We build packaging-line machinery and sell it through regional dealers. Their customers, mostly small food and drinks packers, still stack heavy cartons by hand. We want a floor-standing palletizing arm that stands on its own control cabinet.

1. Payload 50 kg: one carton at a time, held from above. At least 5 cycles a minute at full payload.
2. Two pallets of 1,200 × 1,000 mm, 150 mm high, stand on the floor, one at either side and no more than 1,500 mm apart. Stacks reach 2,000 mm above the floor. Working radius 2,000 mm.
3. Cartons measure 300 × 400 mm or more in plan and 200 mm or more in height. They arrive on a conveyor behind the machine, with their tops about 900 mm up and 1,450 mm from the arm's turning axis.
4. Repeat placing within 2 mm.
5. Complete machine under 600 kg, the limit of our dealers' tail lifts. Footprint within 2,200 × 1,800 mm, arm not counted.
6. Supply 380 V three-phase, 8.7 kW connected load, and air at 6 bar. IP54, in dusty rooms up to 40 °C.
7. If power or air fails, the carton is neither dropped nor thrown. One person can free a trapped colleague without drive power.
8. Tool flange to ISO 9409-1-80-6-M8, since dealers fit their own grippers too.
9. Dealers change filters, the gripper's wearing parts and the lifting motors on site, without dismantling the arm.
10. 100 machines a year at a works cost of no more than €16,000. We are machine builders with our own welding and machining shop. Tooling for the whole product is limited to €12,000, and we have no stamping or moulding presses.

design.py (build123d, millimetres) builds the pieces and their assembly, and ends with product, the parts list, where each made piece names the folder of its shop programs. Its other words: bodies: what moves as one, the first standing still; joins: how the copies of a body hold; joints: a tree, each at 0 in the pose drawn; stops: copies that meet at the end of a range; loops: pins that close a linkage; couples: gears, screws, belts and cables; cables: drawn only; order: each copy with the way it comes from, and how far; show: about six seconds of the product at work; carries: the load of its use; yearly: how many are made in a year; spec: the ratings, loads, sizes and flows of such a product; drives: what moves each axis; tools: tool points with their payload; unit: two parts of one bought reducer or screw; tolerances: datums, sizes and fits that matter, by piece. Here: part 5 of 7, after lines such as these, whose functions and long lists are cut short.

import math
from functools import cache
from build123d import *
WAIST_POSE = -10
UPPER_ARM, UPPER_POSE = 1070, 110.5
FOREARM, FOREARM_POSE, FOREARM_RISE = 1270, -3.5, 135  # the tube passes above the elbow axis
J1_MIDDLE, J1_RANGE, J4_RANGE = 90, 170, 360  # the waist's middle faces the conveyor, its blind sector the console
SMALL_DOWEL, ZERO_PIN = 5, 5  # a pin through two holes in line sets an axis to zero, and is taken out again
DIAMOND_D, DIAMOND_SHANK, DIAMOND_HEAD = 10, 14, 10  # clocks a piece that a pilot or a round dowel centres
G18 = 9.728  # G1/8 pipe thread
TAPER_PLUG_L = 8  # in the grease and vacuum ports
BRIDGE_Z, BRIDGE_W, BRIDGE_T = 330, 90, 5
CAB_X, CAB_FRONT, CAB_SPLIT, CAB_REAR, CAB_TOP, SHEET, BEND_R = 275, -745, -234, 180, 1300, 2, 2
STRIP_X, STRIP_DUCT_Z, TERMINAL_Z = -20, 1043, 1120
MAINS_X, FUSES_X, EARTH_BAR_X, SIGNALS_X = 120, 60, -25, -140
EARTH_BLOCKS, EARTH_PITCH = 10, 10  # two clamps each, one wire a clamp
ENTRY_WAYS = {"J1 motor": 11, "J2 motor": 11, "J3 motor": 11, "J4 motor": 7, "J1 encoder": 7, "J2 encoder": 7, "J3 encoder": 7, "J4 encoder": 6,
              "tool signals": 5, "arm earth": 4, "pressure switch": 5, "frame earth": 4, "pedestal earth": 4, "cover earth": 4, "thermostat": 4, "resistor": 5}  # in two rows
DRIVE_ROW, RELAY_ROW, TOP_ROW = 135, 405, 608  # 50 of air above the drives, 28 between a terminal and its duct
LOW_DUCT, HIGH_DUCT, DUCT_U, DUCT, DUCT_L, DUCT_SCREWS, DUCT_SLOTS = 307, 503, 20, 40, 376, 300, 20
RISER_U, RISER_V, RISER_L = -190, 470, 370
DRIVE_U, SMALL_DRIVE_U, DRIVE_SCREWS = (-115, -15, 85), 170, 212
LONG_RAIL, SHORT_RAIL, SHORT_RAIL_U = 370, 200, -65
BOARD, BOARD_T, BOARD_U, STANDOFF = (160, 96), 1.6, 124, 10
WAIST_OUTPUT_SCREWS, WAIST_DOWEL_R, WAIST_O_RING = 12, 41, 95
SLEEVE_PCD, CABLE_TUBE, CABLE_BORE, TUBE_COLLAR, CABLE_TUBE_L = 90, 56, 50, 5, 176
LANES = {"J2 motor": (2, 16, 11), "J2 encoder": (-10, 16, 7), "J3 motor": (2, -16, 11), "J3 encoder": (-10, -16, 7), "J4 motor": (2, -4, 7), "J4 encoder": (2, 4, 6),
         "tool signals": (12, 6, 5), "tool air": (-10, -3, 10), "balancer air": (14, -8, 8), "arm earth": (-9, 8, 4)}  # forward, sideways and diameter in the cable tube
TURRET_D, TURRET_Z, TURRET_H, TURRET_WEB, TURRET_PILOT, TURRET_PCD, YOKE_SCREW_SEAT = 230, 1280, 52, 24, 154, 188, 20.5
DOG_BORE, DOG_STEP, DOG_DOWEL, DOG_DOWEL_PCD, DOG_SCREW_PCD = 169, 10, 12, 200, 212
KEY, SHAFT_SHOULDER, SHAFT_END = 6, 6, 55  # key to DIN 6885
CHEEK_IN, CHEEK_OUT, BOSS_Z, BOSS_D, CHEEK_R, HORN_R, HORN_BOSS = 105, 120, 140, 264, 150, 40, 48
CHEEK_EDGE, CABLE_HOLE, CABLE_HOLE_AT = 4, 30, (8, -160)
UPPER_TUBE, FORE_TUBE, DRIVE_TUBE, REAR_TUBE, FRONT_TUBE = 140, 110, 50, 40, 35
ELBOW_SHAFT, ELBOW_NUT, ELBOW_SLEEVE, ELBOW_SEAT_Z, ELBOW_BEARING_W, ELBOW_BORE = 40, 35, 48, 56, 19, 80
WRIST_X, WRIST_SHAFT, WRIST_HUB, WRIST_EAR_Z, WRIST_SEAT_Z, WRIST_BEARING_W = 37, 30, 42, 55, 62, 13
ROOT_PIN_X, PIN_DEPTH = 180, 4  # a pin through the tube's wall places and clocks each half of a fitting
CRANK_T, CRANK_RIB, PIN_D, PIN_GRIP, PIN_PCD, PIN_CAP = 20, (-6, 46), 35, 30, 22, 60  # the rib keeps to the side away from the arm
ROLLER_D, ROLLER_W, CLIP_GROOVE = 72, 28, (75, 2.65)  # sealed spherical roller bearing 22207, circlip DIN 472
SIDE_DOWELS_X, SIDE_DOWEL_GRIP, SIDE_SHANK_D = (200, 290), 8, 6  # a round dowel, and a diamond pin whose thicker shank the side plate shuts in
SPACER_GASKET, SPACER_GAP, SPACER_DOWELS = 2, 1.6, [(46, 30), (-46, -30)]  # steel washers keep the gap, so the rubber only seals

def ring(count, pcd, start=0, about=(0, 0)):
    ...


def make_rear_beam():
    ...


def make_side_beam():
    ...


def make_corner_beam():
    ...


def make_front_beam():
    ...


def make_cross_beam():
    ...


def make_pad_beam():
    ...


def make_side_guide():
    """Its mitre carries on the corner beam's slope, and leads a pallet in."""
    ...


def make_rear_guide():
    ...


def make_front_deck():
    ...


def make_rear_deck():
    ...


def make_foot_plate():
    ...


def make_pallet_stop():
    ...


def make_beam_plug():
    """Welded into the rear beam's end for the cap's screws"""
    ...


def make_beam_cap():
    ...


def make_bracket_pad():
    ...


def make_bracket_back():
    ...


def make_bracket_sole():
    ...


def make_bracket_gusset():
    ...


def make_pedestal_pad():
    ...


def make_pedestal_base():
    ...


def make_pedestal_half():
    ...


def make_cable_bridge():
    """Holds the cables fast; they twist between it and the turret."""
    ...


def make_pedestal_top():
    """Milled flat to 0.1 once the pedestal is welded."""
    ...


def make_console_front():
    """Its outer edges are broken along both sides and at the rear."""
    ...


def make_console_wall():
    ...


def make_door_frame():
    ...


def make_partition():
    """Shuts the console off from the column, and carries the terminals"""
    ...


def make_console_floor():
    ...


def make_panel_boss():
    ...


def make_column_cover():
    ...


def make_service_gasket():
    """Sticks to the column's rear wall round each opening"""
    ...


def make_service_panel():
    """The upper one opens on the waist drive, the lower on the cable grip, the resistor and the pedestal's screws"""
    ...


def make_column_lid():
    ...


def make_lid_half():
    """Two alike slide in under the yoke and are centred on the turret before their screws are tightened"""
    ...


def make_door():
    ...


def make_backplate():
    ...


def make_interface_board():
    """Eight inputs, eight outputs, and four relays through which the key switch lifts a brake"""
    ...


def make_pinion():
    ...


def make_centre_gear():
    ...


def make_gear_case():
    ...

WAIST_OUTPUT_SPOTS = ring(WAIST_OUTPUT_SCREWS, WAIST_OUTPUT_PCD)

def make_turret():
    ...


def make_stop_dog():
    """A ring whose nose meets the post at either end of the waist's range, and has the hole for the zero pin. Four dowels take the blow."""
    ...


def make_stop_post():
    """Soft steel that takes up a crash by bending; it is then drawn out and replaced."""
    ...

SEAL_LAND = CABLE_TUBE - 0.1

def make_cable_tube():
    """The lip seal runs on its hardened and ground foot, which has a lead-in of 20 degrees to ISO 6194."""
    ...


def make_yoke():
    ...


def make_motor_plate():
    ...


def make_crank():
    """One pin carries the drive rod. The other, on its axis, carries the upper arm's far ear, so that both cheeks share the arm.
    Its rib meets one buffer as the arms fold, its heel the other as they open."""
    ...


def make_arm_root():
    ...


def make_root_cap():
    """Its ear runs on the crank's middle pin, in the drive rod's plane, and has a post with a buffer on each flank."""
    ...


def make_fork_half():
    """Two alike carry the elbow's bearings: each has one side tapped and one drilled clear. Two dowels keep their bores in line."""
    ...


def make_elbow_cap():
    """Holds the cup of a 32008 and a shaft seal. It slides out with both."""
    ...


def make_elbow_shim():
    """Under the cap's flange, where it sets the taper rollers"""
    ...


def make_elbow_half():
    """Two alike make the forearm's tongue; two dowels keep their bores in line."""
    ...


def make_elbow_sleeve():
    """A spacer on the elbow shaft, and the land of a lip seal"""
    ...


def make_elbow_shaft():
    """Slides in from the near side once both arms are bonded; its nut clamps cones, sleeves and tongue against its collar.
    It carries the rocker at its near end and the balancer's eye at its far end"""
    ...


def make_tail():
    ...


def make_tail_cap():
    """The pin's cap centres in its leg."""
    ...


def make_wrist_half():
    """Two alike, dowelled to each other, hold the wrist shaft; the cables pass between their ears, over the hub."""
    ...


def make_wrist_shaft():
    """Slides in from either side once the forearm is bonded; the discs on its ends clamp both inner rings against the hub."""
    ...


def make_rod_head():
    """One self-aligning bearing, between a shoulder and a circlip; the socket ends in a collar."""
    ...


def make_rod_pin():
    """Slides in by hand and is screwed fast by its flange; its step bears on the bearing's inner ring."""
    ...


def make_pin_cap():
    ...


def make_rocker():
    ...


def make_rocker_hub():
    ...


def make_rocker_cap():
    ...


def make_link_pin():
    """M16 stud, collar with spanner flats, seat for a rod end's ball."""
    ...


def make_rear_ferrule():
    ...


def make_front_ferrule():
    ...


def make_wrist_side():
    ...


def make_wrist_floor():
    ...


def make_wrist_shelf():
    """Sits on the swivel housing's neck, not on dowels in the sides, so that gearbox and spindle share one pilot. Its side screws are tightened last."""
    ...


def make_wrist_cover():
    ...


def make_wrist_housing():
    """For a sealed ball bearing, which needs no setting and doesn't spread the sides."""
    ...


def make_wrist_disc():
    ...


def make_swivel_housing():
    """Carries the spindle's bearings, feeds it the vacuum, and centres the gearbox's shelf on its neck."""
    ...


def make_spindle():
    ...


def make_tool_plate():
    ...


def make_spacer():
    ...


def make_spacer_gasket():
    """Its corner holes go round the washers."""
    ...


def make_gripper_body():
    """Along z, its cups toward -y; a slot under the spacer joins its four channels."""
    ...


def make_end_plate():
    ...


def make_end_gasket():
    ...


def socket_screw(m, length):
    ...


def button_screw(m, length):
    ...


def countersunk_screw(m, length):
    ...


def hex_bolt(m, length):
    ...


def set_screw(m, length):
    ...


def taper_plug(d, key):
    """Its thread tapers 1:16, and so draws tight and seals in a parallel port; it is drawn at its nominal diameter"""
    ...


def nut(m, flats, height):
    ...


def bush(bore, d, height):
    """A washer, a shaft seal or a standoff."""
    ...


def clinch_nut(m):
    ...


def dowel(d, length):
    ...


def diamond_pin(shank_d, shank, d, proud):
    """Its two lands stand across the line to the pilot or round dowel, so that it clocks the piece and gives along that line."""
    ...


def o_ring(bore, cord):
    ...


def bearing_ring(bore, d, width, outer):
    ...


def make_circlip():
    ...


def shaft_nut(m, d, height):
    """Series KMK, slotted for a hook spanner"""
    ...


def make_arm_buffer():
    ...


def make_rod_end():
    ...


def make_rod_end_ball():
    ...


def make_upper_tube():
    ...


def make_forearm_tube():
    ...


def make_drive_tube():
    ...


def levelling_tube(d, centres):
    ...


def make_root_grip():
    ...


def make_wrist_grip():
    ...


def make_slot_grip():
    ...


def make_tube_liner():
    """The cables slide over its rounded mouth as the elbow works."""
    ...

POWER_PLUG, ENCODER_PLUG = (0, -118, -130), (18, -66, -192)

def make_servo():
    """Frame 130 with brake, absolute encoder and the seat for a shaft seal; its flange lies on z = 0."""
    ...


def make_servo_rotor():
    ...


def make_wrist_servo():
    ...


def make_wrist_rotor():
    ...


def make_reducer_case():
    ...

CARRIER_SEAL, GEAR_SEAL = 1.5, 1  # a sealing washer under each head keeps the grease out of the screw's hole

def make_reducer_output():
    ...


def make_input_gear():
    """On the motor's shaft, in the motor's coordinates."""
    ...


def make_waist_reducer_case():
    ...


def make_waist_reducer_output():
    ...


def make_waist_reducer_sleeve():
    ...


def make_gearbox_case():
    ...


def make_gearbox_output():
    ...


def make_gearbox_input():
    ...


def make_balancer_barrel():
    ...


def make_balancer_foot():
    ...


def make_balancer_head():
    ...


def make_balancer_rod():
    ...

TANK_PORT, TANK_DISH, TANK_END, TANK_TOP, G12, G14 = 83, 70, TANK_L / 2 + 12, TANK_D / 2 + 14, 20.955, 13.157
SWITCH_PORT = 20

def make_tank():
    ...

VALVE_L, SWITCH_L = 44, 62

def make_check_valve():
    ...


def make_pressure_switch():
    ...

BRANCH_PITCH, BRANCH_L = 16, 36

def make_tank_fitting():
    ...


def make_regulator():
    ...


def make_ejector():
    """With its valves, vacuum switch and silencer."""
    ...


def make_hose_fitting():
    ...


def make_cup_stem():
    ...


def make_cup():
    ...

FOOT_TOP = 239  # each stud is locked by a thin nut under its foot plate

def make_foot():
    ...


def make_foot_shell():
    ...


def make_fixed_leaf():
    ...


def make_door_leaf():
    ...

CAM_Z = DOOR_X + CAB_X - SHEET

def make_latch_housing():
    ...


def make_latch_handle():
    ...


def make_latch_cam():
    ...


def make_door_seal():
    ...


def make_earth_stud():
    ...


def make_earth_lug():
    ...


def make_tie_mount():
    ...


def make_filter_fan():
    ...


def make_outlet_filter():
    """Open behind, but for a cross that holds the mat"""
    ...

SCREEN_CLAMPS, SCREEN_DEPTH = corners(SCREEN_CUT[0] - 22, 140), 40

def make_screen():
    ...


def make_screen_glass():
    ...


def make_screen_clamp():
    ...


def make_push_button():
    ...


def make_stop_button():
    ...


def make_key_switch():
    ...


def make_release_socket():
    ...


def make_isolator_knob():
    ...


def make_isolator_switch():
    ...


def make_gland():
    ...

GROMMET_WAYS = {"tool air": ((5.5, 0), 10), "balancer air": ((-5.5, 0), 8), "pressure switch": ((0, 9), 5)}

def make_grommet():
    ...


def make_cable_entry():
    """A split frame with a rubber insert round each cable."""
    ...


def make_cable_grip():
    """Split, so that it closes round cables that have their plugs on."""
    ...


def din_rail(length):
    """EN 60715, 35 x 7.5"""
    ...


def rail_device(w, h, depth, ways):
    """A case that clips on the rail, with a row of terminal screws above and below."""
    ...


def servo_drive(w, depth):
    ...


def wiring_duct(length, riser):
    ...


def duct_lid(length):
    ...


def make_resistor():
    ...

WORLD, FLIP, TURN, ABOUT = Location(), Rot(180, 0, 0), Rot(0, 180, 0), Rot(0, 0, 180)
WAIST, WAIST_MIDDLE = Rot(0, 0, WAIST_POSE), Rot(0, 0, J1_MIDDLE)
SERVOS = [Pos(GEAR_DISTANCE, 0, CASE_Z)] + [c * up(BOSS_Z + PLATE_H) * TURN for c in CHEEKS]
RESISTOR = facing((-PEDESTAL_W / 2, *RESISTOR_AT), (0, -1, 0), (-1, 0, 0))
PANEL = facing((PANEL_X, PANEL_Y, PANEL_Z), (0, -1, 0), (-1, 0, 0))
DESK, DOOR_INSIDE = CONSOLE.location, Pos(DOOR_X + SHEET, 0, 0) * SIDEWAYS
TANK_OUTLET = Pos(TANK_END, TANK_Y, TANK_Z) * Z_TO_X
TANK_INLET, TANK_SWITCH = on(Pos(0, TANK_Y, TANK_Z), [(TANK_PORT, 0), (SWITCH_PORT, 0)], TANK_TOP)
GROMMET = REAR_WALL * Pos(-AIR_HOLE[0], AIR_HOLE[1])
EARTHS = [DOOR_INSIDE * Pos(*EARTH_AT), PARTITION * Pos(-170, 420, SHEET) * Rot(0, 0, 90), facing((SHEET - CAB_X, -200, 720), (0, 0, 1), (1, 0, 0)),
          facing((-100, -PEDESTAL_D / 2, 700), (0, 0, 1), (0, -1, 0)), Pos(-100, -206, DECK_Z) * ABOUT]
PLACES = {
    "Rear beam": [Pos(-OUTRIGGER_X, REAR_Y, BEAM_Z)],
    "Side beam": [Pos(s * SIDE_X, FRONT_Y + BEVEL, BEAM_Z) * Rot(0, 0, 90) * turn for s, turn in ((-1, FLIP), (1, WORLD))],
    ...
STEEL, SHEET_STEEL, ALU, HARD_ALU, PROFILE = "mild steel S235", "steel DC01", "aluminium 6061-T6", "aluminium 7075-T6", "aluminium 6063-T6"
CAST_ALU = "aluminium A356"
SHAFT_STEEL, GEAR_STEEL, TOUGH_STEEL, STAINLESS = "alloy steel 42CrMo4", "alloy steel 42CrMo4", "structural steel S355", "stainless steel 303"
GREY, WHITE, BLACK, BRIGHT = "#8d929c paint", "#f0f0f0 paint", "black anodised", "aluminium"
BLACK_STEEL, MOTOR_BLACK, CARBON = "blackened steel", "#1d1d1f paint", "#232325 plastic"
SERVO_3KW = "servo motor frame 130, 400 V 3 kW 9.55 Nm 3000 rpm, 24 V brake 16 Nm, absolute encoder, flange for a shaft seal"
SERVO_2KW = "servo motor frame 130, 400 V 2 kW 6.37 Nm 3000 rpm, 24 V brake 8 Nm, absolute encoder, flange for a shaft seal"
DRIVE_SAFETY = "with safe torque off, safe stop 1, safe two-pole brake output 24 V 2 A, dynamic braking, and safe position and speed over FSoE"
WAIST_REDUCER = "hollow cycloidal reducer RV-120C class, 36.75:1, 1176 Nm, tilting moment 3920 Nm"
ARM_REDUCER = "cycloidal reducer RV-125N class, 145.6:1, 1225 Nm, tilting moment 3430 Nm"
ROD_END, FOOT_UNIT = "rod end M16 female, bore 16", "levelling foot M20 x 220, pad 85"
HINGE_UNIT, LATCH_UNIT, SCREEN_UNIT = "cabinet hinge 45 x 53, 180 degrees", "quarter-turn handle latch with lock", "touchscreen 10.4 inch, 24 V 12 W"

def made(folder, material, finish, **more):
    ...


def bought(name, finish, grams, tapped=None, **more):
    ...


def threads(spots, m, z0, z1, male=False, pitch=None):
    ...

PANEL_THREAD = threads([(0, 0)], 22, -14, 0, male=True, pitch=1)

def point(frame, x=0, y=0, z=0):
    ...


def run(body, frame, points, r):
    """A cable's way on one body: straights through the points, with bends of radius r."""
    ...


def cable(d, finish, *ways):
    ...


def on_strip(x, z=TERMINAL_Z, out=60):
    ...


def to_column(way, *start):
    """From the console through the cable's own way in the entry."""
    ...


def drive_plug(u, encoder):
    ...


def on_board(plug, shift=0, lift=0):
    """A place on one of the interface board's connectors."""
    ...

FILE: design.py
def from_tank(lane, side):
    forward, sideways, d = LANES[lane]
    x, y, _ = point(WAIST_MIDDLE, forward, -sideways)
    mouth, bend = (point(TANK_OUTLET, side * BRANCH_PITCH / 2, 0, BRANCH_L + out) for out in (-12, 40 + 6 * side))
    wall, _, level = point(GROMMET, *GROMMET_WAYS[lane][0])
    return run("frame", WORLD, [mouth, bend, (bend[0], 260, level), (wall, 260, level), (wall, 110, level), (x, y, level), (x, y, BRIDGE_Z + 30)], 3.5 * d)


def switch_cable():
    top, (x, _, z) = point(TANK_SWITCH, 0, 0, SWITCH_L), point(GROMMET, *GROMMET_WAYS["pressure switch"][0])
    points = to_column("pressure switch", point(PANEL, *on_board("inputs", 10, 3)))
    return cable(5, LOW_VOLTS, run("frame", WORLD, [*points, (x, -60, z), (x, 235, z), (x, 235, top[2] + 40), (*top[:2], top[2] + 40), top], 16))


def to_resistor(way, finish, start, u):
    points, (x, y, z) = to_column(way, start), point(RESISTOR, u, -100, 15)
    _, gap, level = points[-1]
    return cable(ENTRY_WAYS[way], finish, run("frame", WORLD, [*points, (x - 10, gap, level), (x - 10, y, level), (x, y, z - 60), (x, y, z)], 16))


def earth_block(k):
    return EARTH_BAR_X + (k - (EARTH_BLOCKS - 1) / 2) * EARTH_PITCH


def from_clamp(x, row):
    """Out of a terminal's upper (1) or lower (-1) clamp."""
    return [on_strip(x, TERMINAL_Z + 18 * row, out) for out in (44, 90)]


def from_earth_bar(k):
    return from_clamp(earth_block(k), 1)


def earth_wire(stud, *points):
    return cable(4, EARTH, run("frame", WORLD, [*points, point(EARTHS[stud], -80, 0, 5.7), point(EARTHS[stud], -22, 0, 5.7)], 13))


def waist_cable(way, finish):
    encoder, d = "encoder" in way, ENTRY_WAYS[way]
    points, (x, y, z) = to_column(way, drive_plug(DRIVE_U[0], encoder)), point(SERVOS[0], *(ENCODER_PLUG if encoder else POWER_PLUG))
    return cable(d, finish, run("frame", WORLD, [*points, (x, points[-1][1], z), (x, y, z)], 3.2 * d))


def to_console(d, finish, start, spot, depth):
    end, behind = point(DESK, *spot, -depth), point(DESK, *spot, -depth - 36)
    x, y, z = point(PANEL, *start)
    return cable(d, finish, run("frame", WORLD, [(x, y, z), (min(x - 30, 110), y, z), (min(behind[0], 110), behind[1], behind[2] - 30), behind, end], 3.2 * d))


POWER, SIGNAL, LOW_VOLTS, MAINS, HOSE, EARTH = "#e07818 plastic", "#3c8c48 plastic", "#2848a0 plastic", "black rubber", "#4090d8 plastic", "#a8c030 plastic"
# The earth terminals of the four drives, the filter and the power supply, and its 0 V
DEVICE_EARTHS = [((u, DRIVE_ROW + 100), LOW_DUCT) for u in (-80, 20, 120, 180)] + [((u, TOP_ROW - 55), HIGH_DUCT) for u in (-60, 0, 20)]
J1_ENDS, J2_FROM_UPRIGHT = [J1_MIDDLE + s * J1_RANGE - WAIST_POSE for s in (-1, 1)], 90 - UPPER_POSE

if __name__ == "__main__":
    assembly = Compound(children=[
        *[at * make_rear_beam() for at in PLACES["Rear beam"]],  # Rear beam
        *[at * make_side_beam() for at in PLACES["Side beam"]],  # Side beam
        *[at * make_corner_beam() for at in PLACES["Corner beam"]],  # Corner beam
        *[at * make_front_beam() for at in PLACES["Front beam"]],  # Front beam
        *[at * make_cross_beam() for at in PLACES["Cross beam"]],  # Cross beam
        *[at * make_pad_beam() for at in PLACES["Pad beam"]],  # Pad beam
        *[at * make_side_guide() for at in PLACES["Side guide"]],  # Side guide
        *[at * make_rear_guide() for at in PLACES["Rear guide"]],  # Rear guide
        *[at * make_front_deck() for at in PLACES["Front deck"]],  # Front deck
        *[at * make_rear_deck() for at in PLACES["Rear deck"]],  # Rear deck
        *[at * make_foot_plate() for at in PLACES["Foot plate"]],  # Foot plate
        *[at * make_pallet_stop() for at in PLACES["Pallet stop"]],  # Pallet stop
        *[at * make_beam_plug() for at in PLACES["Beam plug"]],  # Beam plug
        *[at * make_beam_cap() for at in PLACES["Beam cap"]],  # Beam cap
        *[at * button_screw(4, 10) for at in PLACES["Beam cap screw"]],  # Beam cap screw
        *[at * make_bracket_pad() for at in PLACES["Bracket pad"]],  # Bracket pad
        *[at * make_bracket_back() for at in PLACES["Bracket back"]],  # Bracket back
        *[at * make_bracket_sole() for at in PLACES["Bracket sole"]],  # Bracket sole
        *[at * make_bracket_gusset() for at in PLACES["Bracket gusset"]],  # Bracket gusset
        *[at * socket_screw(10, 20) for at in PLACES["Bracket screw"]],  # Bracket screw
        *[at * make_foot() for at in PLACES["Foot"]],  # Foot
        *[at * nut(20, 30, 10) for at in PLACES["Foot nut"]],  # Foot nut
        *[at * make_foot_shell() for at in PLACES["Foot shell"]],  # Foot shell
        *[at * make_pedestal_pad() for at in PLACES["Pedestal pad"]],  # Pedestal pad
        *[at * make_pedestal_base() for at in PLACES["Pedestal base"]],  # Pedestal base
        *[at * make_pedestal_half() for at in PLACES["Pedestal half"]],  # Pedestal half
        *[at * make_cable_bridge() for at in PLACES["Cable bridge"]],  # Cable bridge
        *[at * make_pedestal_top() for at in PLACES["Pedestal top"]],  # Pedestal top
        *[at * bush(10.5, 20, 2) for at in PLACES["Pedestal washer"]],  # Pedestal washer
        *[at * socket_screw(10, 25) for at in PLACES["Pedestal screw"]],  # Pedestal screw
        *[at * make_console_front() for at in PLACES["Console front"]],  # Console front
        *[at * make_console_wall() for at in PLACES["Console wall"]],  # Console wall
        *[at * make_door_frame() for at in PLACES["Door frame"]],  # Door frame
        *[at * make_partition() for at in PLACES["Partition"]],  # Partition
        *[at * make_console_floor() for at in PLACES["Console floor"]],  # Console floor
        *[at * make_panel_boss() for at in PLACES["Panel boss"]],  # Panel boss
        *[at * clinch_nut(6) for at in PLACES["Deck nut"]],  # Deck nut
        *[at * clinch_nut(5) for at in PLACES["Cabinet nut"]],  # Cabinet nut
        *[at * button_screw(6, 12) for at in PLACES["Console screw"]],  # Console screw
        *[at * make_column_cover() for at in PLACES["Column cover"]],  # Column cover
        *[at * make_column_lid() for at in PLACES["Column lid"]],  # Column lid
        *[at * make_lid_half() for at in PLACES["Lid half"]],  # Lid half
        *[at * bush(5.3, 15, 1.2) for at in PLACES["Lid washer"]],  # Lid washer
        *[at * button_screw(5, 10) for at in PLACES["Lid screw"]],  # Lid screw
        *[at * make_service_gasket() for at in PLACES["Service gasket"]],  # Service gasket
        *[at * make_service_panel() for at in PLACES["Service panel"]],  # Service panel
        *[at * button_screw(5, 10) for at in PLACES["Service screw"]],  # Service screw
        *[at * make_cable_entry() for at in PLACES["Cable entry"]],  # Cable entry
        *[at * socket_screw(5, 25) for at in PLACES["Entry screw"]],  # Entry screw
        *[at * bush(TURRET_D - 0.6, TURRET_D + 13, 8) for at in PLACES["Turret wiper"]],  # Turret wiper
        *[at * button_screw(5, 10) for at in PLACES["Cover screw"]],  # Cover screw
        *[at * make_door() for at in PLACES["Door"]],  # Door
        *[at * make_door_seal() for at in PLACES["Door seal"]],  # Door seal
        *[at * make_fixed_leaf() for at in PLACES["Fixed leaf"]],  # Fixed leaf
        *[at * make_door_leaf() for at in PLACES["Door leaf"]],  # Door leaf
        *[at * countersunk_screw(4, 10) for at in PLACES["Hinge screw"]],  # Hinge screw
        *[at * clinch_nut(4) for at in PLACES["Hinge nut"]],  # Hinge nut
        *[at * make_earth_stud() for at in PLACES["Earth stud"]],  # Earth stud
        *[at * bush(6.4, 11, 0.7) for at in PLACES["Earth washer"]],  # Earth washer
        *[at * make_earth_lug() for at in PLACES["Earth lug"]],  # Earth lug
        *[at * nut(6, 10, 5.2) for at in PLACES["Earth nut"]],  # Earth nut
        *[at * socket_screw(6, 12) for at in PLACES["Earth screw"]],  # Earth screw
        *[at * make_tie_mount() for at in PLACES["Tie mount"]],  # Tie mount
        *[at * make_latch_housing() for at in PLACES["Latch housing"]],  # Latch housing
        *[at * make_latch_handle() for at in PLACES["Latch handle"]],  # Latch handle
        *[at * make_latch_cam() for at in PLACES["Latch cam"]],  # Latch cam
        *[at * button_screw(6, 10) for at in PLACES["Cam screw"]],  # Cam screw
        *[at * make_filter_fan() for at in PLACES["Filter fan"]],  # Filter fan
        *[at * make_outlet_filter() for at in PLACES["Outlet filter"]],  # Outlet filter
        *[at * make_screen() for at in PLACES["Screen"]],  # Screen
        *[at * make_screen_glass() for at in PLACES["Screen glass"]],  # Screen glass
        *[at * make_screen_clamp() for at in PLACES["Screen clamp"]],  # Screen clamp
        *[at * socket_screw(4, 12) for at in PLACES["Screen screw"]],  # Screen screw
        *[at * make_push_button() for at in PLACES["Push button"]],  # Push button
        *[at * make_stop_button() for at in PLACES["Stop button"]],  # Stop button
        *[at * make_key_switch() for at in PLACES["Release switch"]],  # Release switch
        *[at * make_release_socket() for at in PLACES["Release socket"]],  # Release socket
        *[at * nut(22, 27, 6) for at in PLACES["Panel nut"]],  # Panel nut
        *[at * make_isolator_knob() for at in PLACES["Isolator knob"]],  # Isolator knob
        *[at * make_isolator_switch() for at in PLACES["Isolator switch"]],  # Isolator switch
        *[at * make_gland() for at in PLACES["Gland"]],  # Gland
        *[at * nut(25, 32, 6) for at in PLACES["Gland nut"]],  # Gland nut
        *[at * make_grommet() for at in PLACES["Grommet"]],  # Grommet
        *[at * make_regulator() for at in PLACES["Regulator"]],  # Regulator
        *[at * button_screw(5, 10) for at in PLACES["Regulator screw"]],  # Regulator screw
        *[at * make_tank() for at in PLACES["Tank"]],  # Tank
        *[at * make_tank_fitting() for at in PLACES["Tank fitting"]],  # Tank fitting
        *[at * make_check_valve() for at in PLACES["Check valve"]],  # Check valve
        *[at * make_pressure_switch() for at in PLACES["Pressure switch"]],  # Pressure switch
        *[at * hex_bolt(6, 12) for at in PLACES["Tank bolt"]],  # Tank bolt
        *[at * make_backplate() for at in PLACES["Backplate"]],  # Backplate
        *[at * clinch_nut(4) for at in PLACES["Rail nut"]],  # Rail nut
        *[at * clinch_nut(5) for at in PLACES["Drive nut"]],  # Drive nut
        *[at * clinch_nut(6) for at in PLACES["Backplate nut"]],  # Backplate nut
        *[at * socket_screw(6, 20) for at in PLACES["Backplate screw"]],  # Backplate screw
        *[at * din_rail(LONG_RAIL) for at in PLACES["Long rail"]],  # Long rail
        *[at * din_rail(SHORT_RAIL) for at in PLACES["Short rail"]],  # Short rail
        *[at * wiring_duct(DUCT_L, False) for at in PLACES["Duct"]],  # Duct
        *[at * wiring_duct(RISER_L, True) for at in PLACES["Riser duct"]],  # Riser duct
        *[at * duct_lid(DUCT_L) for at in PLACES["Duct lid"]],  # Duct lid
        *[at * duct_lid(RISER_L) for at in PLACES["Riser lid"]],  # Riser lid
        *[at * button_screw(4, 10) for at in PLACES["Rail screw"]],  # Rail screw
        *[at * rail_device(54, 86, 74, 3) for at in PLACES["Breaker"]],  # Breaker
        *[at * rail_device(60, 110, 110, 3) for at in PLACES["Mains filter"]],  # Mains filter
        *[at * rail_device(60, 110, 115, 4) for at in PLACES["Power supply"]],  # Power supply
        *[at * rail_device(130, 100, 85, 12) for at in PLACES["Controller"]],  # Controller
        *[at * rail_device(45, 90, 115, 6) for at in PLACES["Safety relay"]],  # Safety relay
        *[at * rail_device(50, 100, 115, 4) for at in PLACES["Buffer module"]],  # Buffer module
        *[at * rail_device(60, 50, 60, 5) for at in PLACES["Mains terminals"]],  # Mains terminals
        *[at * rail_device(50, 50, 60, 6) for at in PLACES["Fuse terminals"]],  # Fuse terminals
        *[at * rail_device(EARTH_BLOCKS * EARTH_PITCH, 50, 60, EARTH_BLOCKS) for at in PLACES["Earth bar"]],  # Earth bar
        *[at * rail_device(125, 50, 60, 24) for at in PLACES["Signal terminals"]],  # Signal terminals
        *[at * rail_device(45, 80, 90, 4) for at in PLACES["Contactor"]],  # Contactor
        *[at * servo_drive(90, 178) for at in PLACES["Servo drive"]],  # Servo drive
        *[at * servo_drive(55, 178) for at in PLACES["Wrist drive"]],  # Wrist drive
        *[at * socket_screw(5, 10) for at in PLACES["Drive screw"]],  # Drive screw
        *[at * make_resistor() for at in PLACES["Braking resistor"]],  # Braking resistor
        *[at * button_screw(5, 10) for at in PLACES["Resistor screw"]],  # Resistor screw
        *[at * bush(3, 4.2, STANDOFF) for at in PLACES["Standoff"]],  # Standoff
        *[at * make_interface_board() for at in PLACES["Interface board"]],  # Interface board
        *[at * socket_screw(3, 8) for at in PLACES["Board screw"]],  # Board screw
        *[at * make_gear_case() for at in PLACES["Gear case"]],  # Gear case
        *[at * socket_screw(16, 50) for at in PLACES["Gear case screw"]],  # Gear case screw
        *[at * make_stop_post() for at in PLACES["Stop post"]],  # Stop post
        *[at * set_screw(6, 8) for at in PLACES["Post screw"]],  # Post screw
        *[at * make_stop_dog() for at in PLACES["Stop dog"]],  # Stop dog
        *[at * dowel(DOG_DOWEL, 32) for at in PLACES["Dog dowel"]],  # Dog dowel
        *[at * button_screw(6, 25) for at in PLACES["Dog screw"]],  # Dog screw
        *[at * dowel(10, 24) for at in PLACES["Dowel"]],  # Dowel
        *[at * diamond_pin(DIAMOND_D, DIAMOND_SHANK, DIAMOND_D, DIAMOND_HEAD) for at in PLACES["Diamond pin"]],  # Diamond pin
        *[at * bearing_ring(70, 90, 10, False) for at in PLACES["Gear bearing inner"]],  # Gear bearing inner
        *[at * bearing_ring(70, 90, 10, True) for at in PLACES["Gear bearing outer"]],  # Gear bearing outer
        *[at * bush(SEAL_LAND, 72, 8) for at in PLACES["Waist seal"]],  # Waist seal
        *[at * o_ring(193, 3) for at in PLACES["Waist O-ring"]],  # Waist O-ring
        *[at * o_ring(104, 2.5) for at in PLACES["Motor O-ring"]],  # Motor O-ring
        *[at * bush(30, 45, 7) for at in PLACES["Motor seal"]],  # Motor seal
        *[at * o_ring(WAIST_O_RING, 2.5) for at in PLACES["Output O-ring"]],  # Output O-ring
        *[at * make_waist_reducer_case() for at in PLACES["Waist reducer case"]],  # Waist reducer case
        *[at * make_waist_reducer_output() for at in PLACES["Waist reducer output"]],  # Waist reducer output
        *[at * make_waist_reducer_sleeve() for at in PLACES["Waist reducer sleeve"]],  # Waist reducer sleeve
        *[at * socket_screw(10, 45) for at in PLACES["Waist reducer screw"]],  # Waist reducer screw
        *[at * make_centre_gear() for at in PLACES["Centre gear"]],  # Centre gear
        *[at * socket_screw(6, 25) for at in PLACES["Centre gear screw"]],  # Centre gear screw
        *[at * make_pinion() for at in PLACES["Pinion"]],  # Pinion
        *[at * bush(6.6, 28, 3) for at in PLACES["Pinion washer"]],  # Pinion washer
        *[at * button_screw(6, 16) for at in PLACES["Pinion screw"]],  # Pinion screw
        *[at * make_servo() for at in PLACES["Waist servo"]],  # Waist servo
        *[at * make_servo_rotor() for at in PLACES["Waist rotor"]],  # Waist rotor
        *[at * make_servo() for at in PLACES["Arm servo"]],  # Arm servo
        *[at * make_servo_rotor() for at in PLACES["Arm rotor"]],  # Arm rotor
        *[at * socket_screw(8, 25) for at in PLACES["Servo screw"]],  # Servo screw
        *[at * make_turret() for at in PLACES["Turret"]],  # Turret
        *[at * make_cable_tube() for at in PLACES["Cable tube"]],  # Cable tube
        *[at * make_cable_grip() for at in PLACES["Cable grip"]],  # Cable grip
        *[at * bush(13, 24, 2.5) for at in PLACES["Turret washer"]],  # Turret washer
        *[at * socket_screw(12, 45) for at in PLACES["Turret screw"]],  # Turret screw
        *[at * socket_screw(10, 50) for at in PLACES["Yoke screw"]],  # Yoke screw
        *[at * make_yoke() for at in PLACES["Yoke"]],  # Yoke
        *[at * bush(27, CABLE_HOLE + 0.6, CHEEK_OUT - CHEEK_IN) for at in PLACES["Yoke grommet"]],  # Yoke grommet
        *[at * make_reducer_case() for at in PLACES["Reducer case"]],  # Reducer case
        *[at * make_reducer_output() for at in PLACES["Reducer output"]],  # Reducer output
        *[at * make_input_gear() for at in PLACES["Input gear"]],  # Input gear
        *[at * bush(6.1, 10, GEAR_SEAL) for at in PLACES["Input gear seal"]],  # Input gear seal
        *[at * socket_screw(6, 20) for at in PLACES["Input gear screw"]],  # Input gear screw
        *[at * bush(12.1, 19, CARRIER_SEAL) for at in PLACES["Carrier seal"]],  # Carrier seal
        *[at * socket_screw(12, 60) for at in PLACES["Carrier screw"]],  # Carrier screw
        *[at * o_ring(185, 3) for at in PLACES["Reducer O-ring"]],  # Reducer O-ring
        *[at * make_motor_plate() for at in PLACES["Motor plate"]],  # Motor plate
        *[at * bush(36, 52, 7) for at in PLACES["Input seal"]],  # Input seal
        *[at * taper_plug(6, 3) for at in PLACES["Grease plug"]],  # Grease plug
        *[at * socket_screw(8, 35) for at in PLACES["Case screw"]],  # Case screw
        *[at * socket_screw(8, 40) for at in PLACES["Reducer screw"]],  # Reducer screw
        *[at * make_crank() for at in PLACES["Crank"]],  # Crank
        *[at * make_arm_root() for at in PLACES["Arm root"]],  # Arm root
        *[at * make_root_cap() for at in PLACES["Root cap"]],  # Root cap
        *[at * make_arm_buffer() for at in PLACES["Arm buffer"]],  # Arm buffer
        *[at * make_upper_tube() for at in PLACES["Upper tube"]],  # Upper tube
        *[at * dowel(SMALL_DOWEL, 2 * PIN_DEPTH) for at in PLACES["Tube pin"]],  # Tube pin
        *[at * make_root_grip() for at in PLACES["Root grip"]],  # Root grip
        *[at * make_tube_liner() for at in PLACES["Tube liner"]],  # Tube liner
        *[at * make_slot_grip() for at in PLACES["Slot grip"]],  # Slot grip
        *[at * make_wrist_grip() for at in PLACES["Wrist grip"]],  # Wrist grip
        *[at * make_fork_half() for at in PLACES["Fork half"]],  # Fork half
        *[at * socket_screw(8, 40) for at in PLACES["Socket screw"]],  # Socket screw
        *[at * socket_screw(6, 35) for at in PLACES["Fork screw"]],  # Fork screw
        *[at * dowel(SMALL_DOWEL, 16) for at in PLACES["Fork dowel"]],  # Fork dowel
        *[at * bearing_ring(ELBOW_SHAFT, 68, ELBOW_BEARING_W, False) for at in PLACES["Elbow bearing inner"]],  # Elbow bearing inner
        *[at * bearing_ring(ELBOW_SHAFT, 68, ELBOW_BEARING_W, True) for at in PLACES["Elbow bearing outer"]],  # Elbow bearing outer
        *[at * make_elbow_shim() for at in PLACES["Elbow shim"]],  # Elbow shim
        *[at * make_elbow_cap() for at in PLACES["Elbow cap"]],  # Elbow cap
        *[at * bush(ELBOW_SLEEVE, 62, 7) for at in PLACES["Elbow seal"]],  # Elbow seal
        *[at * bush(ELBOW_SLEEVE, ELBOW_BORE, 8) for at in PLACES["Inner seal"]],  # Inner seal
        *[at * socket_screw(4, 12) for at in PLACES["Elbow cap screw"]],  # Elbow cap screw

        *[at * make_elbow_half() for at in PLACES["Elbow half"]],  # Elbow half
        *[at * dowel(SMALL_DOWEL, 16) for at in PLACES["Elbow dowel"]],  # Elbow dowel
        *[at * make_elbow_sleeve() for at in PLACES["Elbow sleeve"]],  # Elbow sleeve
        *[at * make_elbow_shaft() for at in PLACES["Elbow shaft"]],  # Elbow shaft
        *[at * shaft_nut(ELBOW_NUT, 53, 11) for at in PLACES["Elbow nut"]],  # Elbow nut
        *[at * make_forearm_tube() for at in PLACES["Forearm tube"]],  # Forearm tube
        *[at * make_tail() for at in PLACES["Tail"]],  # Tail
        *[at * make_tail_cap() for at in PLACES["Tail cap"]],  # Tail cap
        *[at * make_wrist_half() for at in PLACES["Wrist half"]],  # Wrist half
        *[at * dowel(SMALL_DOWEL, 16) for at in PLACES["Wrist dowel"]],  # Wrist dowel
        *[at * make_wrist_shaft() for at in PLACES["Wrist shaft"]],  # Wrist shaft
        *[at * socket_screw(6, 35) for at in PLACES["Clamp screw"]],  # Clamp screw
        *[at * socket_screw(10, 60) for at in PLACES["Lug screw"]],  # Lug screw
        *[at * nut(10, 16, 8.4) for at in PLACES["Lug nut"]],  # Lug nut
        *[at * make_rod_head() for at in PLACES["Rod head"]],  # Rod head
        *[at * make_drive_tube() for at in PLACES["Drive tube"]],  # Drive tube
        *[at * socket_screw(8, 80) for at in PLACES["Cross bolt"]],  # Cross bolt
        *[at * nut(8, 13, 6.8) for at in PLACES["Cross nut"]],  # Cross nut
        *[at * bearing_ring(PIN_D, ROLLER_D, ROLLER_W, False) for at in PLACES["Rod bearing inner"]],  # Rod bearing inner
        *[at * bearing_ring(PIN_D, ROLLER_D, ROLLER_W, True) for at in PLACES["Rod bearing outer"]],  # Rod bearing outer
        *[at * make_circlip() for at in PLACES["Circlip"]],  # Circlip
        *[at * make_rod_pin() for at in PLACES["Rod pin"]],  # Rod pin
        *[at * button_screw(5, 16) for at in PLACES["Pin screw"]],  # Pin screw
        *[at * make_pin_cap() for at in PLACES["Pin cap"]],  # Pin cap
        *[at * socket_screw(5, 35) for at in PLACES["Pin cap screw"]],  # Pin cap screw
        *[at * make_rocker() for at in PLACES["Rocker"]],  # Rocker
        *[at * make_rocker_hub() for at in PLACES["Rocker hub"]],  # Rocker hub
        *[at * socket_screw(4, 20) for at in PLACES["Rocker screw"]],  # Rocker screw
        *[at * bearing_ring(30, 62, 23.8, False) for at in PLACES["Rocker bearing inner"]],  # Rocker bearing inner
        *[at * bearing_ring(30, 62, 23.8, True) for at in PLACES["Rocker bearing outer"]],  # Rocker bearing outer
        *[at * make_rocker_cap() for at in PLACES["Rocker cap"]],  # Rocker cap
        *[at * socket_screw(4, 20) for at in PLACES["Rocker cap screw"]],  # Rocker cap screw
        *[at * make_link_pin() for at in PLACES["Link pin"]],  # Link pin
        *[at * nut(16, 24, 8) for at in PLACES["Pin nut"]],  # Pin nut
        *[at * make_rod_end() for at in PLACES["Rod end"]],  # Rod end
        *[at * make_rod_end_ball() for at in PLACES["Rod end ball"]],  # Rod end ball
        *[at * nut(16, 24, 8) for at in PLACES["Lock nut"]],  # Lock nut
        *[at * bush(8.4, 24, 2) for at in PLACES["Eye washer"]],  # Eye washer
        *[at * button_screw(8, 16) for at in PLACES["Eye screw"]],  # Eye screw
        *[at * make_rear_ferrule() for at in PLACES["Rear ferrule"]],  # Rear ferrule
        *[at * make_front_ferrule() for at in PLACES["Front ferrule"]],  # Front ferrule
        *[at * levelling_tube(REAR_TUBE, UPPER_ARM) for at in PLACES["Rear tube"]],  # Rear tube
        *[at * levelling_tube(FRONT_TUBE, FOREARM) for at in PLACES["Front tube"]],  # Front tube
        *[at * make_balancer_barrel() for at in PLACES["Balancer barrel"]],  # Balancer barrel
        *[at * socket_screw(8, 40) for at in PLACES["Balancer screw"]],  # Balancer screw
        *[at * make_balancer_foot() for at in PLACES["Balancer foot"]],  # Balancer foot
        *[at * make_balancer_head() for at in PLACES["Balancer head"]],  # Balancer head
        *[at * make_balancer_rod() for at in PLACES["Balancer rod"]],  # Balancer rod
        *[at * make_wrist_side() for at in PLACES["Wrist side"]],  # Wrist side
        *[at * make_wrist_floor() for at in PLACES["Wrist floor"]],  # Wrist floor
        *[at * make_wrist_shelf() for at in PLACES["Wrist shelf"]],  # Wrist shelf
        *[at * make_wrist_cover() for at in PLACES["Wrist cover"]],  # Wrist cover
        *[at * button_screw(5, 20) for at in PLACES["Side screw"]],  # Side screw
        *[at * dowel(SMALL_DOWEL, 2 * SIDE_DOWEL_GRIP) for at in PLACES["Side dowel"]],  # Side dowel
        *[at * diamond_pin(SIDE_SHANK_D, SIDE_DOWEL_GRIP, SMALL_DOWEL, SIDE_DOWEL_GRIP) for at in PLACES["Side diamond pin"]],  # Side diamond pin
        *[at * button_screw(4, 10) for at in PLACES["Wrist cover screw"]],  # Wrist cover screw
        *[at * bearing_ring(WRIST_SHAFT, 55, WRIST_BEARING_W, False) for at in PLACES["Wrist bearing inner"]],  # Wrist bearing inner
        *[at * bearing_ring(WRIST_SHAFT, 55, WRIST_BEARING_W, True) for at in PLACES["Wrist bearing outer"]],  # Wrist bearing outer
        *[at * make_wrist_housing() for at in PLACES["Wrist housing"]],  # Wrist housing
        *[at * socket_screw(4, 12) for at in PLACES["Wrist housing screw"]],  # Wrist housing screw
        *[at * make_wrist_disc() for at in PLACES["Wrist disc"]],  # Wrist disc
        *[at * socket_screw(4, 16) for at in PLACES["Wrist disc screw"]],  # Wrist disc screw
        *[at * make_swivel_housing() for at in PLACES["Swivel housing"]],  # Swivel housing
        *[at * socket_screw(6, 30) for at in PLACES["Swivel screw"]],  # Swivel screw
        *[at * make_hose_fitting() for at in PLACES["Hose fitting"]],  # Hose fitting
        *[at * make_spindle() for at in PLACES["Spindle"]],  # Spindle
        *[at * bearing_ring(40, 68, 15, False) for at in PLACES["Upper bearing inner"]],  # Upper bearing inner
        *[at * bearing_ring(40, 68, 15, True) for at in PLACES["Upper bearing outer"]],  # Upper bearing outer
        *[at * bearing_ring(50, 80, 16, False) for at in PLACES["Lower bearing inner"]],  # Lower bearing inner
        *[at * bearing_ring(50, 80, 16, True) for at in PLACES["Lower bearing outer"]],  # Lower bearing outer
        *[at * shaft_nut(40, 58, 11) for at in PLACES["Spindle nut"]],  # Spindle nut
        *[at * o_ring(39.5, 3) for at in PLACES["Swivel O-ring"]],  # Swivel O-ring
        *[at * make_gearbox_case() for at in PLACES["Gearbox case"]],  # Gearbox case
        *[at * make_gearbox_output() for at in PLACES["Gearbox output"]],  # Gearbox output
        *[at * make_gearbox_input() for at in PLACES["Gearbox input"]],  # Gearbox input
        *[at * socket_screw(4, 12) for at in PLACES["Hub screw"]],  # Hub screw
        *[at * set_screw(6, 8) for at in PLACES["Spindle screw"]],  # Spindle screw
        *[at * socket_screw(6, 25) for at in PLACES["Gearbox screw"]],  # Gearbox screw
        *[at * make_wrist_servo() for at in PLACES["Wrist servo"]],  # Wrist servo
        *[at * make_wrist_rotor() for at in PLACES["Wrist rotor"]],  # Wrist rotor
        *[at * socket_screw(5, 16) for at in PLACES["Wrist servo screw"]],  # Wrist servo screw
        *[at * make_ejector() for at in PLACES["Ejector"]],  # Ejector
        *[at * socket_screw(4, 12) for at in PLACES["Ejector screw"]],  # Ejector screw
        *[at * make_tool_plate() for at in PLACES["Tool plate"]],  # Tool plate
        *[at * dowel(8, 16) for at in PLACES["Tool dowel"]],  # Tool dowel
        *[at * o_ring(16, 3) for at in PLACES["Tool O-ring"]],  # Tool O-ring
        *[at * bush(8.7, 14, 1) for at in PLACES["Flange seal"]],  # Flange seal
        *[at * socket_screw(8, 25) for at in PLACES["Flange screw"]],  # Flange screw
        *[at * make_spacer() for at in PLACES["Spacer"]],  # Spacer
        *[at * make_spacer_gasket() for at in PLACES["Spacer gasket"]],  # Spacer gasket
        *[at * bush(6.4, 12, SPACER_GAP) for at in PLACES["Spacer washer"]],  # Spacer washer
        *[at * dowel(SMALL_DOWEL, 16) for at in PLACES["Spacer dowel"]],  # Spacer dowel
        *[at * socket_screw(6, 20) for at in PLACES["Spacer screw"]],  # Spacer screw
        *[at * make_gripper_body() for at in PLACES["Gripper body"]],  # Gripper body
        *[at * socket_screw(6, 55) for at in PLACES["Gripper screw"]],  # Gripper screw
        *[at * make_end_gasket() for at in PLACES["End gasket"]],  # End gasket
        *[at * make_end_plate() for at in PLACES["End plate"]],  # End plate
        *[at * button_screw(6, 20) for at in PLACES["End screw"]],  # End screw
        *[at * socket_screw(4, 12) for at in PLACES["Corner screw"]],  # Corner screw
        *[at * taper_plug(G18, 5) for at in PLACES["Port plug"]],  # Port plug
        *[at * make_cup_stem() for at in PLACES["Cup stem"]],  # Cup stem
        *[at * make_cup() for at in PLACES["Cup"]],  # Cup
    ])

product = {
    "name": "Four-axis carton palletizer, 50 kg, on its control cabinet",
    "yearly": 100,
    "pieces": {
        "Rear beam": made("rear_beam", STEEL, GREY),
        "Side beam": made("side_beam", STEEL, GREY),
        "Corner beam": made("corner_beam", STEEL, GREY),
        "Front beam": made("front_beam", STEEL, GREY),
        "Cross beam": made("cross_beam", STEEL, GREY),
        "Pad beam": made("pad_beam", STEEL, GREY),
        "Side guide": made("side_guide", STEEL, GREY),
        "Rear guide": made("rear_guide", STEEL, GREY),
        "Front deck": made("front_deck", STEEL, GREY),
        "Rear deck": made("rear_deck", STEEL, GREY),
        "Foot plate": made("foot_plate", STEEL, GREY),
        "Pallet stop": made("pallet_stop", STEEL, GREY),
        "Beam plug": made("beam_plug", STEEL, GREY),
        "Beam cap": made("beam_cap", STEEL, GREY),
        "Beam cap screw": {"bought": "ISO7380 M4x10", "finish": BLACK_STEEL},
        "Bracket pad": made("bracket_pad", STEEL, GREY),
        "Bracket back": made("bracket_back", STEEL, GREY),
        "Bracket sole": made("bracket_sole", STEEL, GREY),
        "Bracket gusset": made("bracket_gusset", STEEL, GREY),
        "Bracket screw": {"bought": "ISO4762 M10x20", "finish": BLACK_STEEL},
        "Foot": bought(FOOT_UNIT, "chrome", 850, threads([(0, 0)], 20, FOOT_TOP - 20, 35, male=True)),
        "Foot nut": {"bought": "ISO4035 M20"},
        "Foot shell": bought(FOOT_UNIT, "black plastic", 50),
        "Pedestal pad": made("pedestal_pad", STEEL, GREY),
        "Pedestal base": made("pedestal_base", STEEL, GREY),
        "Pedestal half": made("pedestal_half", STEEL, GREY),
        "Cable bridge": made("cable_bridge", STEEL, GREY),
        "Pedestal top": made("pedestal_top", STEEL, GREY),
        "Pedestal washer": {"bought": "ISO7089 M10"},
        "Pedestal screw": {"bought": "ISO4762 M10x25", "finish": BLACK_STEEL},
        "Console front": made("console_front", SHEET_STEEL, WHITE),
        "Console wall": made("console_wall", SHEET_STEEL, WHITE),
        "Door frame": made("door_frame", SHEET_STEEL, WHITE),
        "Partition": made("partition", SHEET_STEEL, WHITE),
        "Console floor": made("console_floor", SHEET_STEEL, WHITE),
        "Panel boss": made("panel_boss", STEEL, WHITE),
        "Deck nut": {"bought": "CLINCH M6"},
        "Cabinet nut": {"bought": "CLINCH M5"},
        "Console screw": {"bought": "ISO7380 M6x12"},
        "Column cover": made("column_cover", SHEET_STEEL, WHITE),
        "Column lid": made("column_lid", SHEET_STEEL, WHITE),
        "Lid half": made("lid_half", SHEET_STEEL, WHITE),
        "Lid washer": bought("large washer ISO 7093 M5", "zinc steel", 1.5),
        "Lid screw": {"bought": "ISO7380 M5x10"},
        "Service gasket": bought("self-adhesive EPDM foam gasket 480 x 380, 20 wide, 3 thick", "black foam", 15, material="foam"),
        "Service panel": made("service_panel", SHEET_STEEL, WHITE),
        "Service screw": {"bought": "ISO7380 M5x10"},
        "Cable entry": bought("split cable entry frame 206 x 66 with sixteen grommets and gasket, IP54", "black plastic", 190),
        "Entry screw": {"bought": "ISO4762 M5x25"},
        "Turret wiper": bought("V-ring VL for shaft 230, NBR", "black rubber", 35, material="rubber NBR"),
        "Cover screw": {"bought": "ISO7380 M5x10"},
        "Door": made("door", SHEET_STEEL, WHITE),
        "Door seal": bought("door seal, hollow EPDM foam profile 11 x 32", "black foam", 160, material="foam"),
        "Fixed leaf": bought(HINGE_UNIT, "chrome", 45),
        "Door leaf": bought(HINGE_UNIT, "chrome", 35),
        "Hinge screw": {"bought": "ISO10642 M4x10", "finish": BLACK_STEEL},
        "Hinge nut": {"bought": "CLINCH M4"},
        "Earth stud": bought("earth weld stud M6 x 12, flange 16", "copper", 6, threads([(0, 0)], 6, 2, 14, male=True), material="steel"),
        "Earth washer": bought("toothed lock washer DIN 6798 M6", "zinc steel", 0.5),
        "Earth lug": bought("ring lug M6 for 6 mm2", "tin", 2, material="copper"),
        "Earth nut": {"bought": "ISO4032 M6"},
        "Earth screw": {"bought": "ISO4762 M6x12"},
        "Tie mount": bought("self-adhesive cable tie mount 20 x 20 with tie", "white plastic", 1),
        "Latch housing": bought(LATCH_UNIT, "#8c8c8c paint", 120, threads([(0, 0), (0, -100)], 22, -14, 0, male=True, pitch=1)),
        "Latch handle": bought(LATCH_UNIT, "#9a9a9a paint", 110, threads([(0, 0)], 6, CAM_Z - 3.8, CAM_Z + 8)),
        "Latch cam": bought("latch cam 44 with 8 square", "zinc steel", 30),
        "Cam screw": {"bought": "ISO7380 M6x10"},
        "Filter fan": bought("filter fan 150 x 150, 24 V 6 W, IP54, blowing in, 60 m3/h free, 43 m3/h with outlet filter", "#d8d8d6 plastic", 520),
        "Outlet filter": bought("outlet filter 204 x 204 with mat and gasket, IP54", "#d8d8d6 plastic", 380),
        "Screen": bought(SCREEN_UNIT, "#a9a9ab paint", 1700, threads(SCREEN_CLAMPS, 4, -SCREEN_DEPTH, 10 - SCREEN_DEPTH)),
        "Screen glass": bought(SCREEN_UNIT, "#111111 plastic", 130),
        "Screen clamp": bought("panel clamp for touchscreen", "zinc steel", 25),
        "Screen screw": {"bought": "ISO4762 M4x12"},
        "Push button": bought("push button 22 mm, 24 V 3 A", "black plastic", 35, PANEL_THREAD),
        "Stop button": bought("emergency stop button 22 mm, 2 NC, 24 V 3 A", "#e0381c plastic", 55, PANEL_THREAD),
        "Release switch": bought("key selector switch 22 mm, off and four positions, 24 V 3 A", "black plastic", 70, PANEL_THREAD),
        "Release socket": bought("switched panel socket 22 mm with cap, 24 V 3 A, IP65", "black plastic", 30, PANEL_THREAD),
        "Panel nut": bought("panel nut M22 x 1", "black plastic", 3, threads([(0, 0)], 22, 0, 6, pitch=1)),
        "Isolator knob": bought("isolator handle, lockable, 22 mm", "#c0281e plastic", 70, PANEL_THREAD),
        "Isolator switch": bought("main switch 3 pole, 400 V 32 A", "grey plastic", 160, threads([(0, 0)], 22, -SHEET, -16, pitch=1)),
        "Gland": bought("cable gland M25", "grey plastic", 20, threads([(0, 0)], 25, -10, 0, male=True, pitch=1.5)),
        "Gland nut": bought("lock nut M25 x 1.5", "grey plastic", 4, threads([(0, 0)], 25, 0, 6, pitch=1.5)),
        "Grommet": bought("grommet 32 with three ways, IP54", "black rubber", 7, material="rubber"),
        "Regulator": bought("filter regulator G1/2, 10 bar, with gauge and lockable shut-off valve", "#b9bcc0 paint", 600),
        "Regulator screw": {"bought": "ISO7380 M5x10"},
        "Tank": bought("air receiver 28 l, 10 bar, with relief valve and drain", "#5d636e paint", 13000,
            [{"male": False, "d": G12, "pitch": 1.814, "from": [TANK_END, 0, 0], "to": [TANK_END - 18, 0, 0]}]
            + threads([(TANK_PORT, 0)], G12, TANK_TOP, TANK_TOP - 15, pitch=1.814) + threads([(SWITCH_PORT, 0)], G14, TANK_TOP, TANK_TOP - 14, pitch=1.337), material="steel"),
        "Tank fitting": bought("push-in Y fitting G1/2 for hoses 10 and 8", "nickel", 55, threads([(0, 0)], G12, -12, 0, male=True, pitch=1.814)),
        "Check valve": bought("check valve G1/2 with sealing ring, push-in for hose 12, 10 bar", "nickel", 75, threads([(0, 0)], G12, -12, 0, male=True, pitch=1.814)),
        "Pressure switch": bought("pressure switch G1/4 with sealing ring, opens under 4.5 bar, 24 V, IP65", "#33363a plastic", 80, threads([(0, 0)], G14, -10, 0, male=True, pitch=1.337)),
        "Tank bolt": {"bought": "ISO4017 M6x12"},
        "Backplate": made("backplate", "galvanised steel DX51D", "zinc steel"),
        "Rail nut": {"bought": "CLINCH M4"},
        "Drive nut": {"bought": "CLINCH M5"},
        "Backplate nut": {"bought": "CLINCH M6"},
        "Backplate screw": {"bought": "ISO4762 M6x20"},
        "Long rail": bought("DIN rail 35 x 7.5 x 370", "zinc steel", 130),
        "Short rail": bought("DIN rail 35 x 7.5 x 200", "zinc steel", 70),
        "Duct": bought("slotted wiring duct 40 x 60 x 376", "grey plastic", 110),
        "Riser duct": bought("wiring duct 40 x 60 x 370", "grey plastic", 120),
        "Duct lid": bought("duct lid 40 x 372", "grey plastic", 40),
        "Riser lid": bought("duct lid 40 x 366", "grey plastic", 40),
        "Rail screw": {"bought": "ISO7380 M4x10"},
        "Breaker": bought("circuit breaker 3 pole, 400 V C25", "#e6e6e2 plastic", 360),
        "Mains filter": bought("mains filter 3 phase, 400 V 25 A", "zinc steel", 900),
        "Power supply": bought("power supply 400 V to 24 V 10 A 240 W", "#4a4a6a paint", 950),
        "Controller": bought("robot motion controller, EtherCAT, 24 V 20 W", "#33363a plastic", 800),
        "Safety relay": bought("programmable safety relay PL e, 24 V, with monitored reset, feedback loop, delayed outputs and motion monitoring over FSoE", "#d8281e plastic", 320),
        "Buffer module": bought("capacitor buffer module 24 V 10 A, 1 kJ, with mains-fail contact", "#4a4a6a paint", 650),
        "Mains terminals": bought("terminal blocks 5 x 6 mm2 with earth, 400 V 41 A", "#c9c4b4 plastic", 120),
        "Fuse terminals": bought("fuse terminals 6 x 6.3 A slow, 500 V", "#33363a plastic", 130),
        "Earth bar": bought("earth terminal blocks 10 x 6 mm2, bridged, two clamps each", "#a8c030 plastic", 280),
        "Signal terminals": bought("terminal blocks 24 x 2.5 mm2, 24 A", "#c9c4b4 plastic", 260),
        "Contactor": bought("contactor 3 pole, 400 V 25 A, coil 24 V, with mirror contact", "#33363a plastic", 520),
        "Servo drive": bought("servo drive 400 V 3 kW, 12 A, 30 A peak, " + DRIVE_SAFETY, "#2b2d30 plastic", 2700),
        "Wrist drive": bought("servo drive 400 V 1 kW, 3.5 A, 11 A peak, " + DRIVE_SAFETY, "#2b2d30 plastic", 1500),
        "Drive screw": {"bought": "ISO4762 M5x10"},
        "Braking resistor": bought("braking resistor 40 ohm 300 W with thermostat, aluminium case, IP65", "aluminium", 650),
        "Resistor screw": {"bought": "ISO7380 M5x10"},
        "Standoff": {"bought": "STANDOFF M3x10"},
        "Interface board": made("interface_board", "FR4", "green plastic"),
        "Board screw": {"bought": "ISO4762 M3x8"},
        "Gear case": made("gear_case", ALU, "aluminium"),
        "Gear case screw": {"bought": "ISO4762 M16x50", "finish": BLACK_STEEL},
        "Stop post": made("stop_post", TOUGH_STEEL, BLACK_STEEL),
        "Post screw": {"bought": "ISO4026 M6x8"},
        "Stop dog": made("stop_dog", TOUGH_STEEL, BLACK_STEEL),
        "Dog dowel": {"bought": "ISO2338 12x32"},
        "Dog screw": {"bought": "ISO7380 M6x25", "finish": BLACK_STEEL},
        "Dowel": {"bought": "ISO2338 10x24"},
        "Diamond pin": bought("diamond locating pin, hardened, shank 10 p6 x 14, head 9.98 x 10", "steel", 13, material="steel"),
        "Gear bearing inner": bought("ball bearing 6814 70 x 90 x 10", "steel", 54),
        "Gear bearing outer": bought("ball bearing 6814 70 x 90 x 10", "steel", 81),
        "Waist seal": bought("shaft seal 56 x 72 x 8, NBR", "black rubber", 20, material="rubber NBR"),
        "Waist O-ring": {"bought": "ORING 193x3"},
        "Motor O-ring": {"bought": "ORING 104x2.5"},
        "Motor seal": bought("shaft seal 30 x 45 x 7, FKM", "black rubber", 9, material="rubber FKM"),
        "Output O-ring": {"bought": "ORING 95x2.5"},
        "Waist reducer case": bought(WAIST_REDUCER, "steel", 8300),
        "Waist reducer output": bought(WAIST_REDUCER, "steel", 9800, threads(WAIST_OUTPUT_SPOTS, 12, 0, -24)),
        "Waist reducer sleeve": bought(WAIST_REDUCER, "steel", 1200, threads(ring(6, SLEEVE_PCD), 6, 0, 12)),
        "Waist reducer screw": {"bought": "ISO4762 M10x45", "finish": BLACK_STEEL},
        "Centre gear": made("centre_gear", GEAR_STEEL, "steel"),
        "Centre gear screw": {"bought": "ISO4762 M6x25", "finish": BLACK_STEEL},
        "Pinion": made("pinion", GEAR_STEEL, "steel"),
        "Pinion washer": bought("shaft end washer 6.6 x 28 x 3", "blackened steel", 14),
        "Pinion screw": {"bought": "ISO7380 M6x16", "finish": BLACK_STEEL},
        "Waist servo": bought(SERVO_2KW, MOTOR_BLACK, 6600),
        "Waist rotor": bought(SERVO_2KW, "steel", 1900, threads([(0, 0)], 6, SHAFT_END, SHAFT_END - 18)),
        "Arm servo": bought(SERVO_3KW, MOTOR_BLACK, 8200),
        "Arm rotor": bought(SERVO_3KW, "steel", 2400, threads([(0, 0)], 6, SHAFT_END, SHAFT_END - 18)),
        "Servo screw": {"bought": "ISO4762 M8x25", "finish": BLACK_STEEL},
        "Turret": made("turret", ALU, BRIGHT),
        "Cable tube": made("cable_tube", "steel C45", BLACK_STEEL),
        "Cable grip": bought("split cable grommet 50 with ten ways, IP54", "black rubber", 40, material="rubber NBR"),
        "Turret washer": {"bought": "ISO7089 M12", "finish": BLACK_STEEL},
        "Turret screw": {"bought": "ISO4762 M12x45", "finish": BLACK_STEEL},
        "Yoke screw": {"bought": "ISO4762 M10x50", "finish": BLACK_STEEL},
        "Yoke": made("yoke", CAST_ALU, "#e4e4e4 paint"),
        "Yoke grommet": bought("sleeve grommet 30 x 27 x 15", "black rubber", 3, material="rubber"),
        "Reducer case": bought(ARM_REDUCER, "steel", 5000),
        "Reducer output": bought(ARM_REDUCER, "steel", 8200),
        "Input gear": bought(ARM_REDUCER, "steel", 330),
        "Input gear seal": bought("self-centring bonded sealing washer M6, steel and FKM, 10 x 1", "zinc steel", 0.4),
        "Input gear screw": {"bought": "ISO4762 M6x20", "finish": BLACK_STEEL},
        "Carrier seal": bought("self-centring bonded sealing washer for M12 class 12.9, hardened steel and FKM, 19 x 1.5", "zinc steel", 2),
        "Carrier screw": {"bought": "ISO4762 M12x60", "finish": BLACK_STEEL},
        "Reducer O-ring": {"bought": "ORING 185x3"},
        "Motor plate": made("motor_plate", ALU, BRIGHT),
        "Input seal": bought("shaft seal 36 x 52 x 7, FKM", "black rubber", 12, material="rubber FKM"),
        "Grease plug": bought("hexagon socket taper plug M6 x 1 x 8, thread to DIN 158, coated with sealant", BLACK_STEEL, 1.5, threads([(0, 0)], 6, 0, -TAPER_PLUG_L, male=True)),
        "Case screw": {"bought": "ISO4762 M8x35", "finish": BLACK_STEEL},
        "Reducer screw": {"bought": "ISO4762 M8x40", "finish": BLACK_STEEL},
        "Crank": made("crank", HARD_ALU, BLACK),
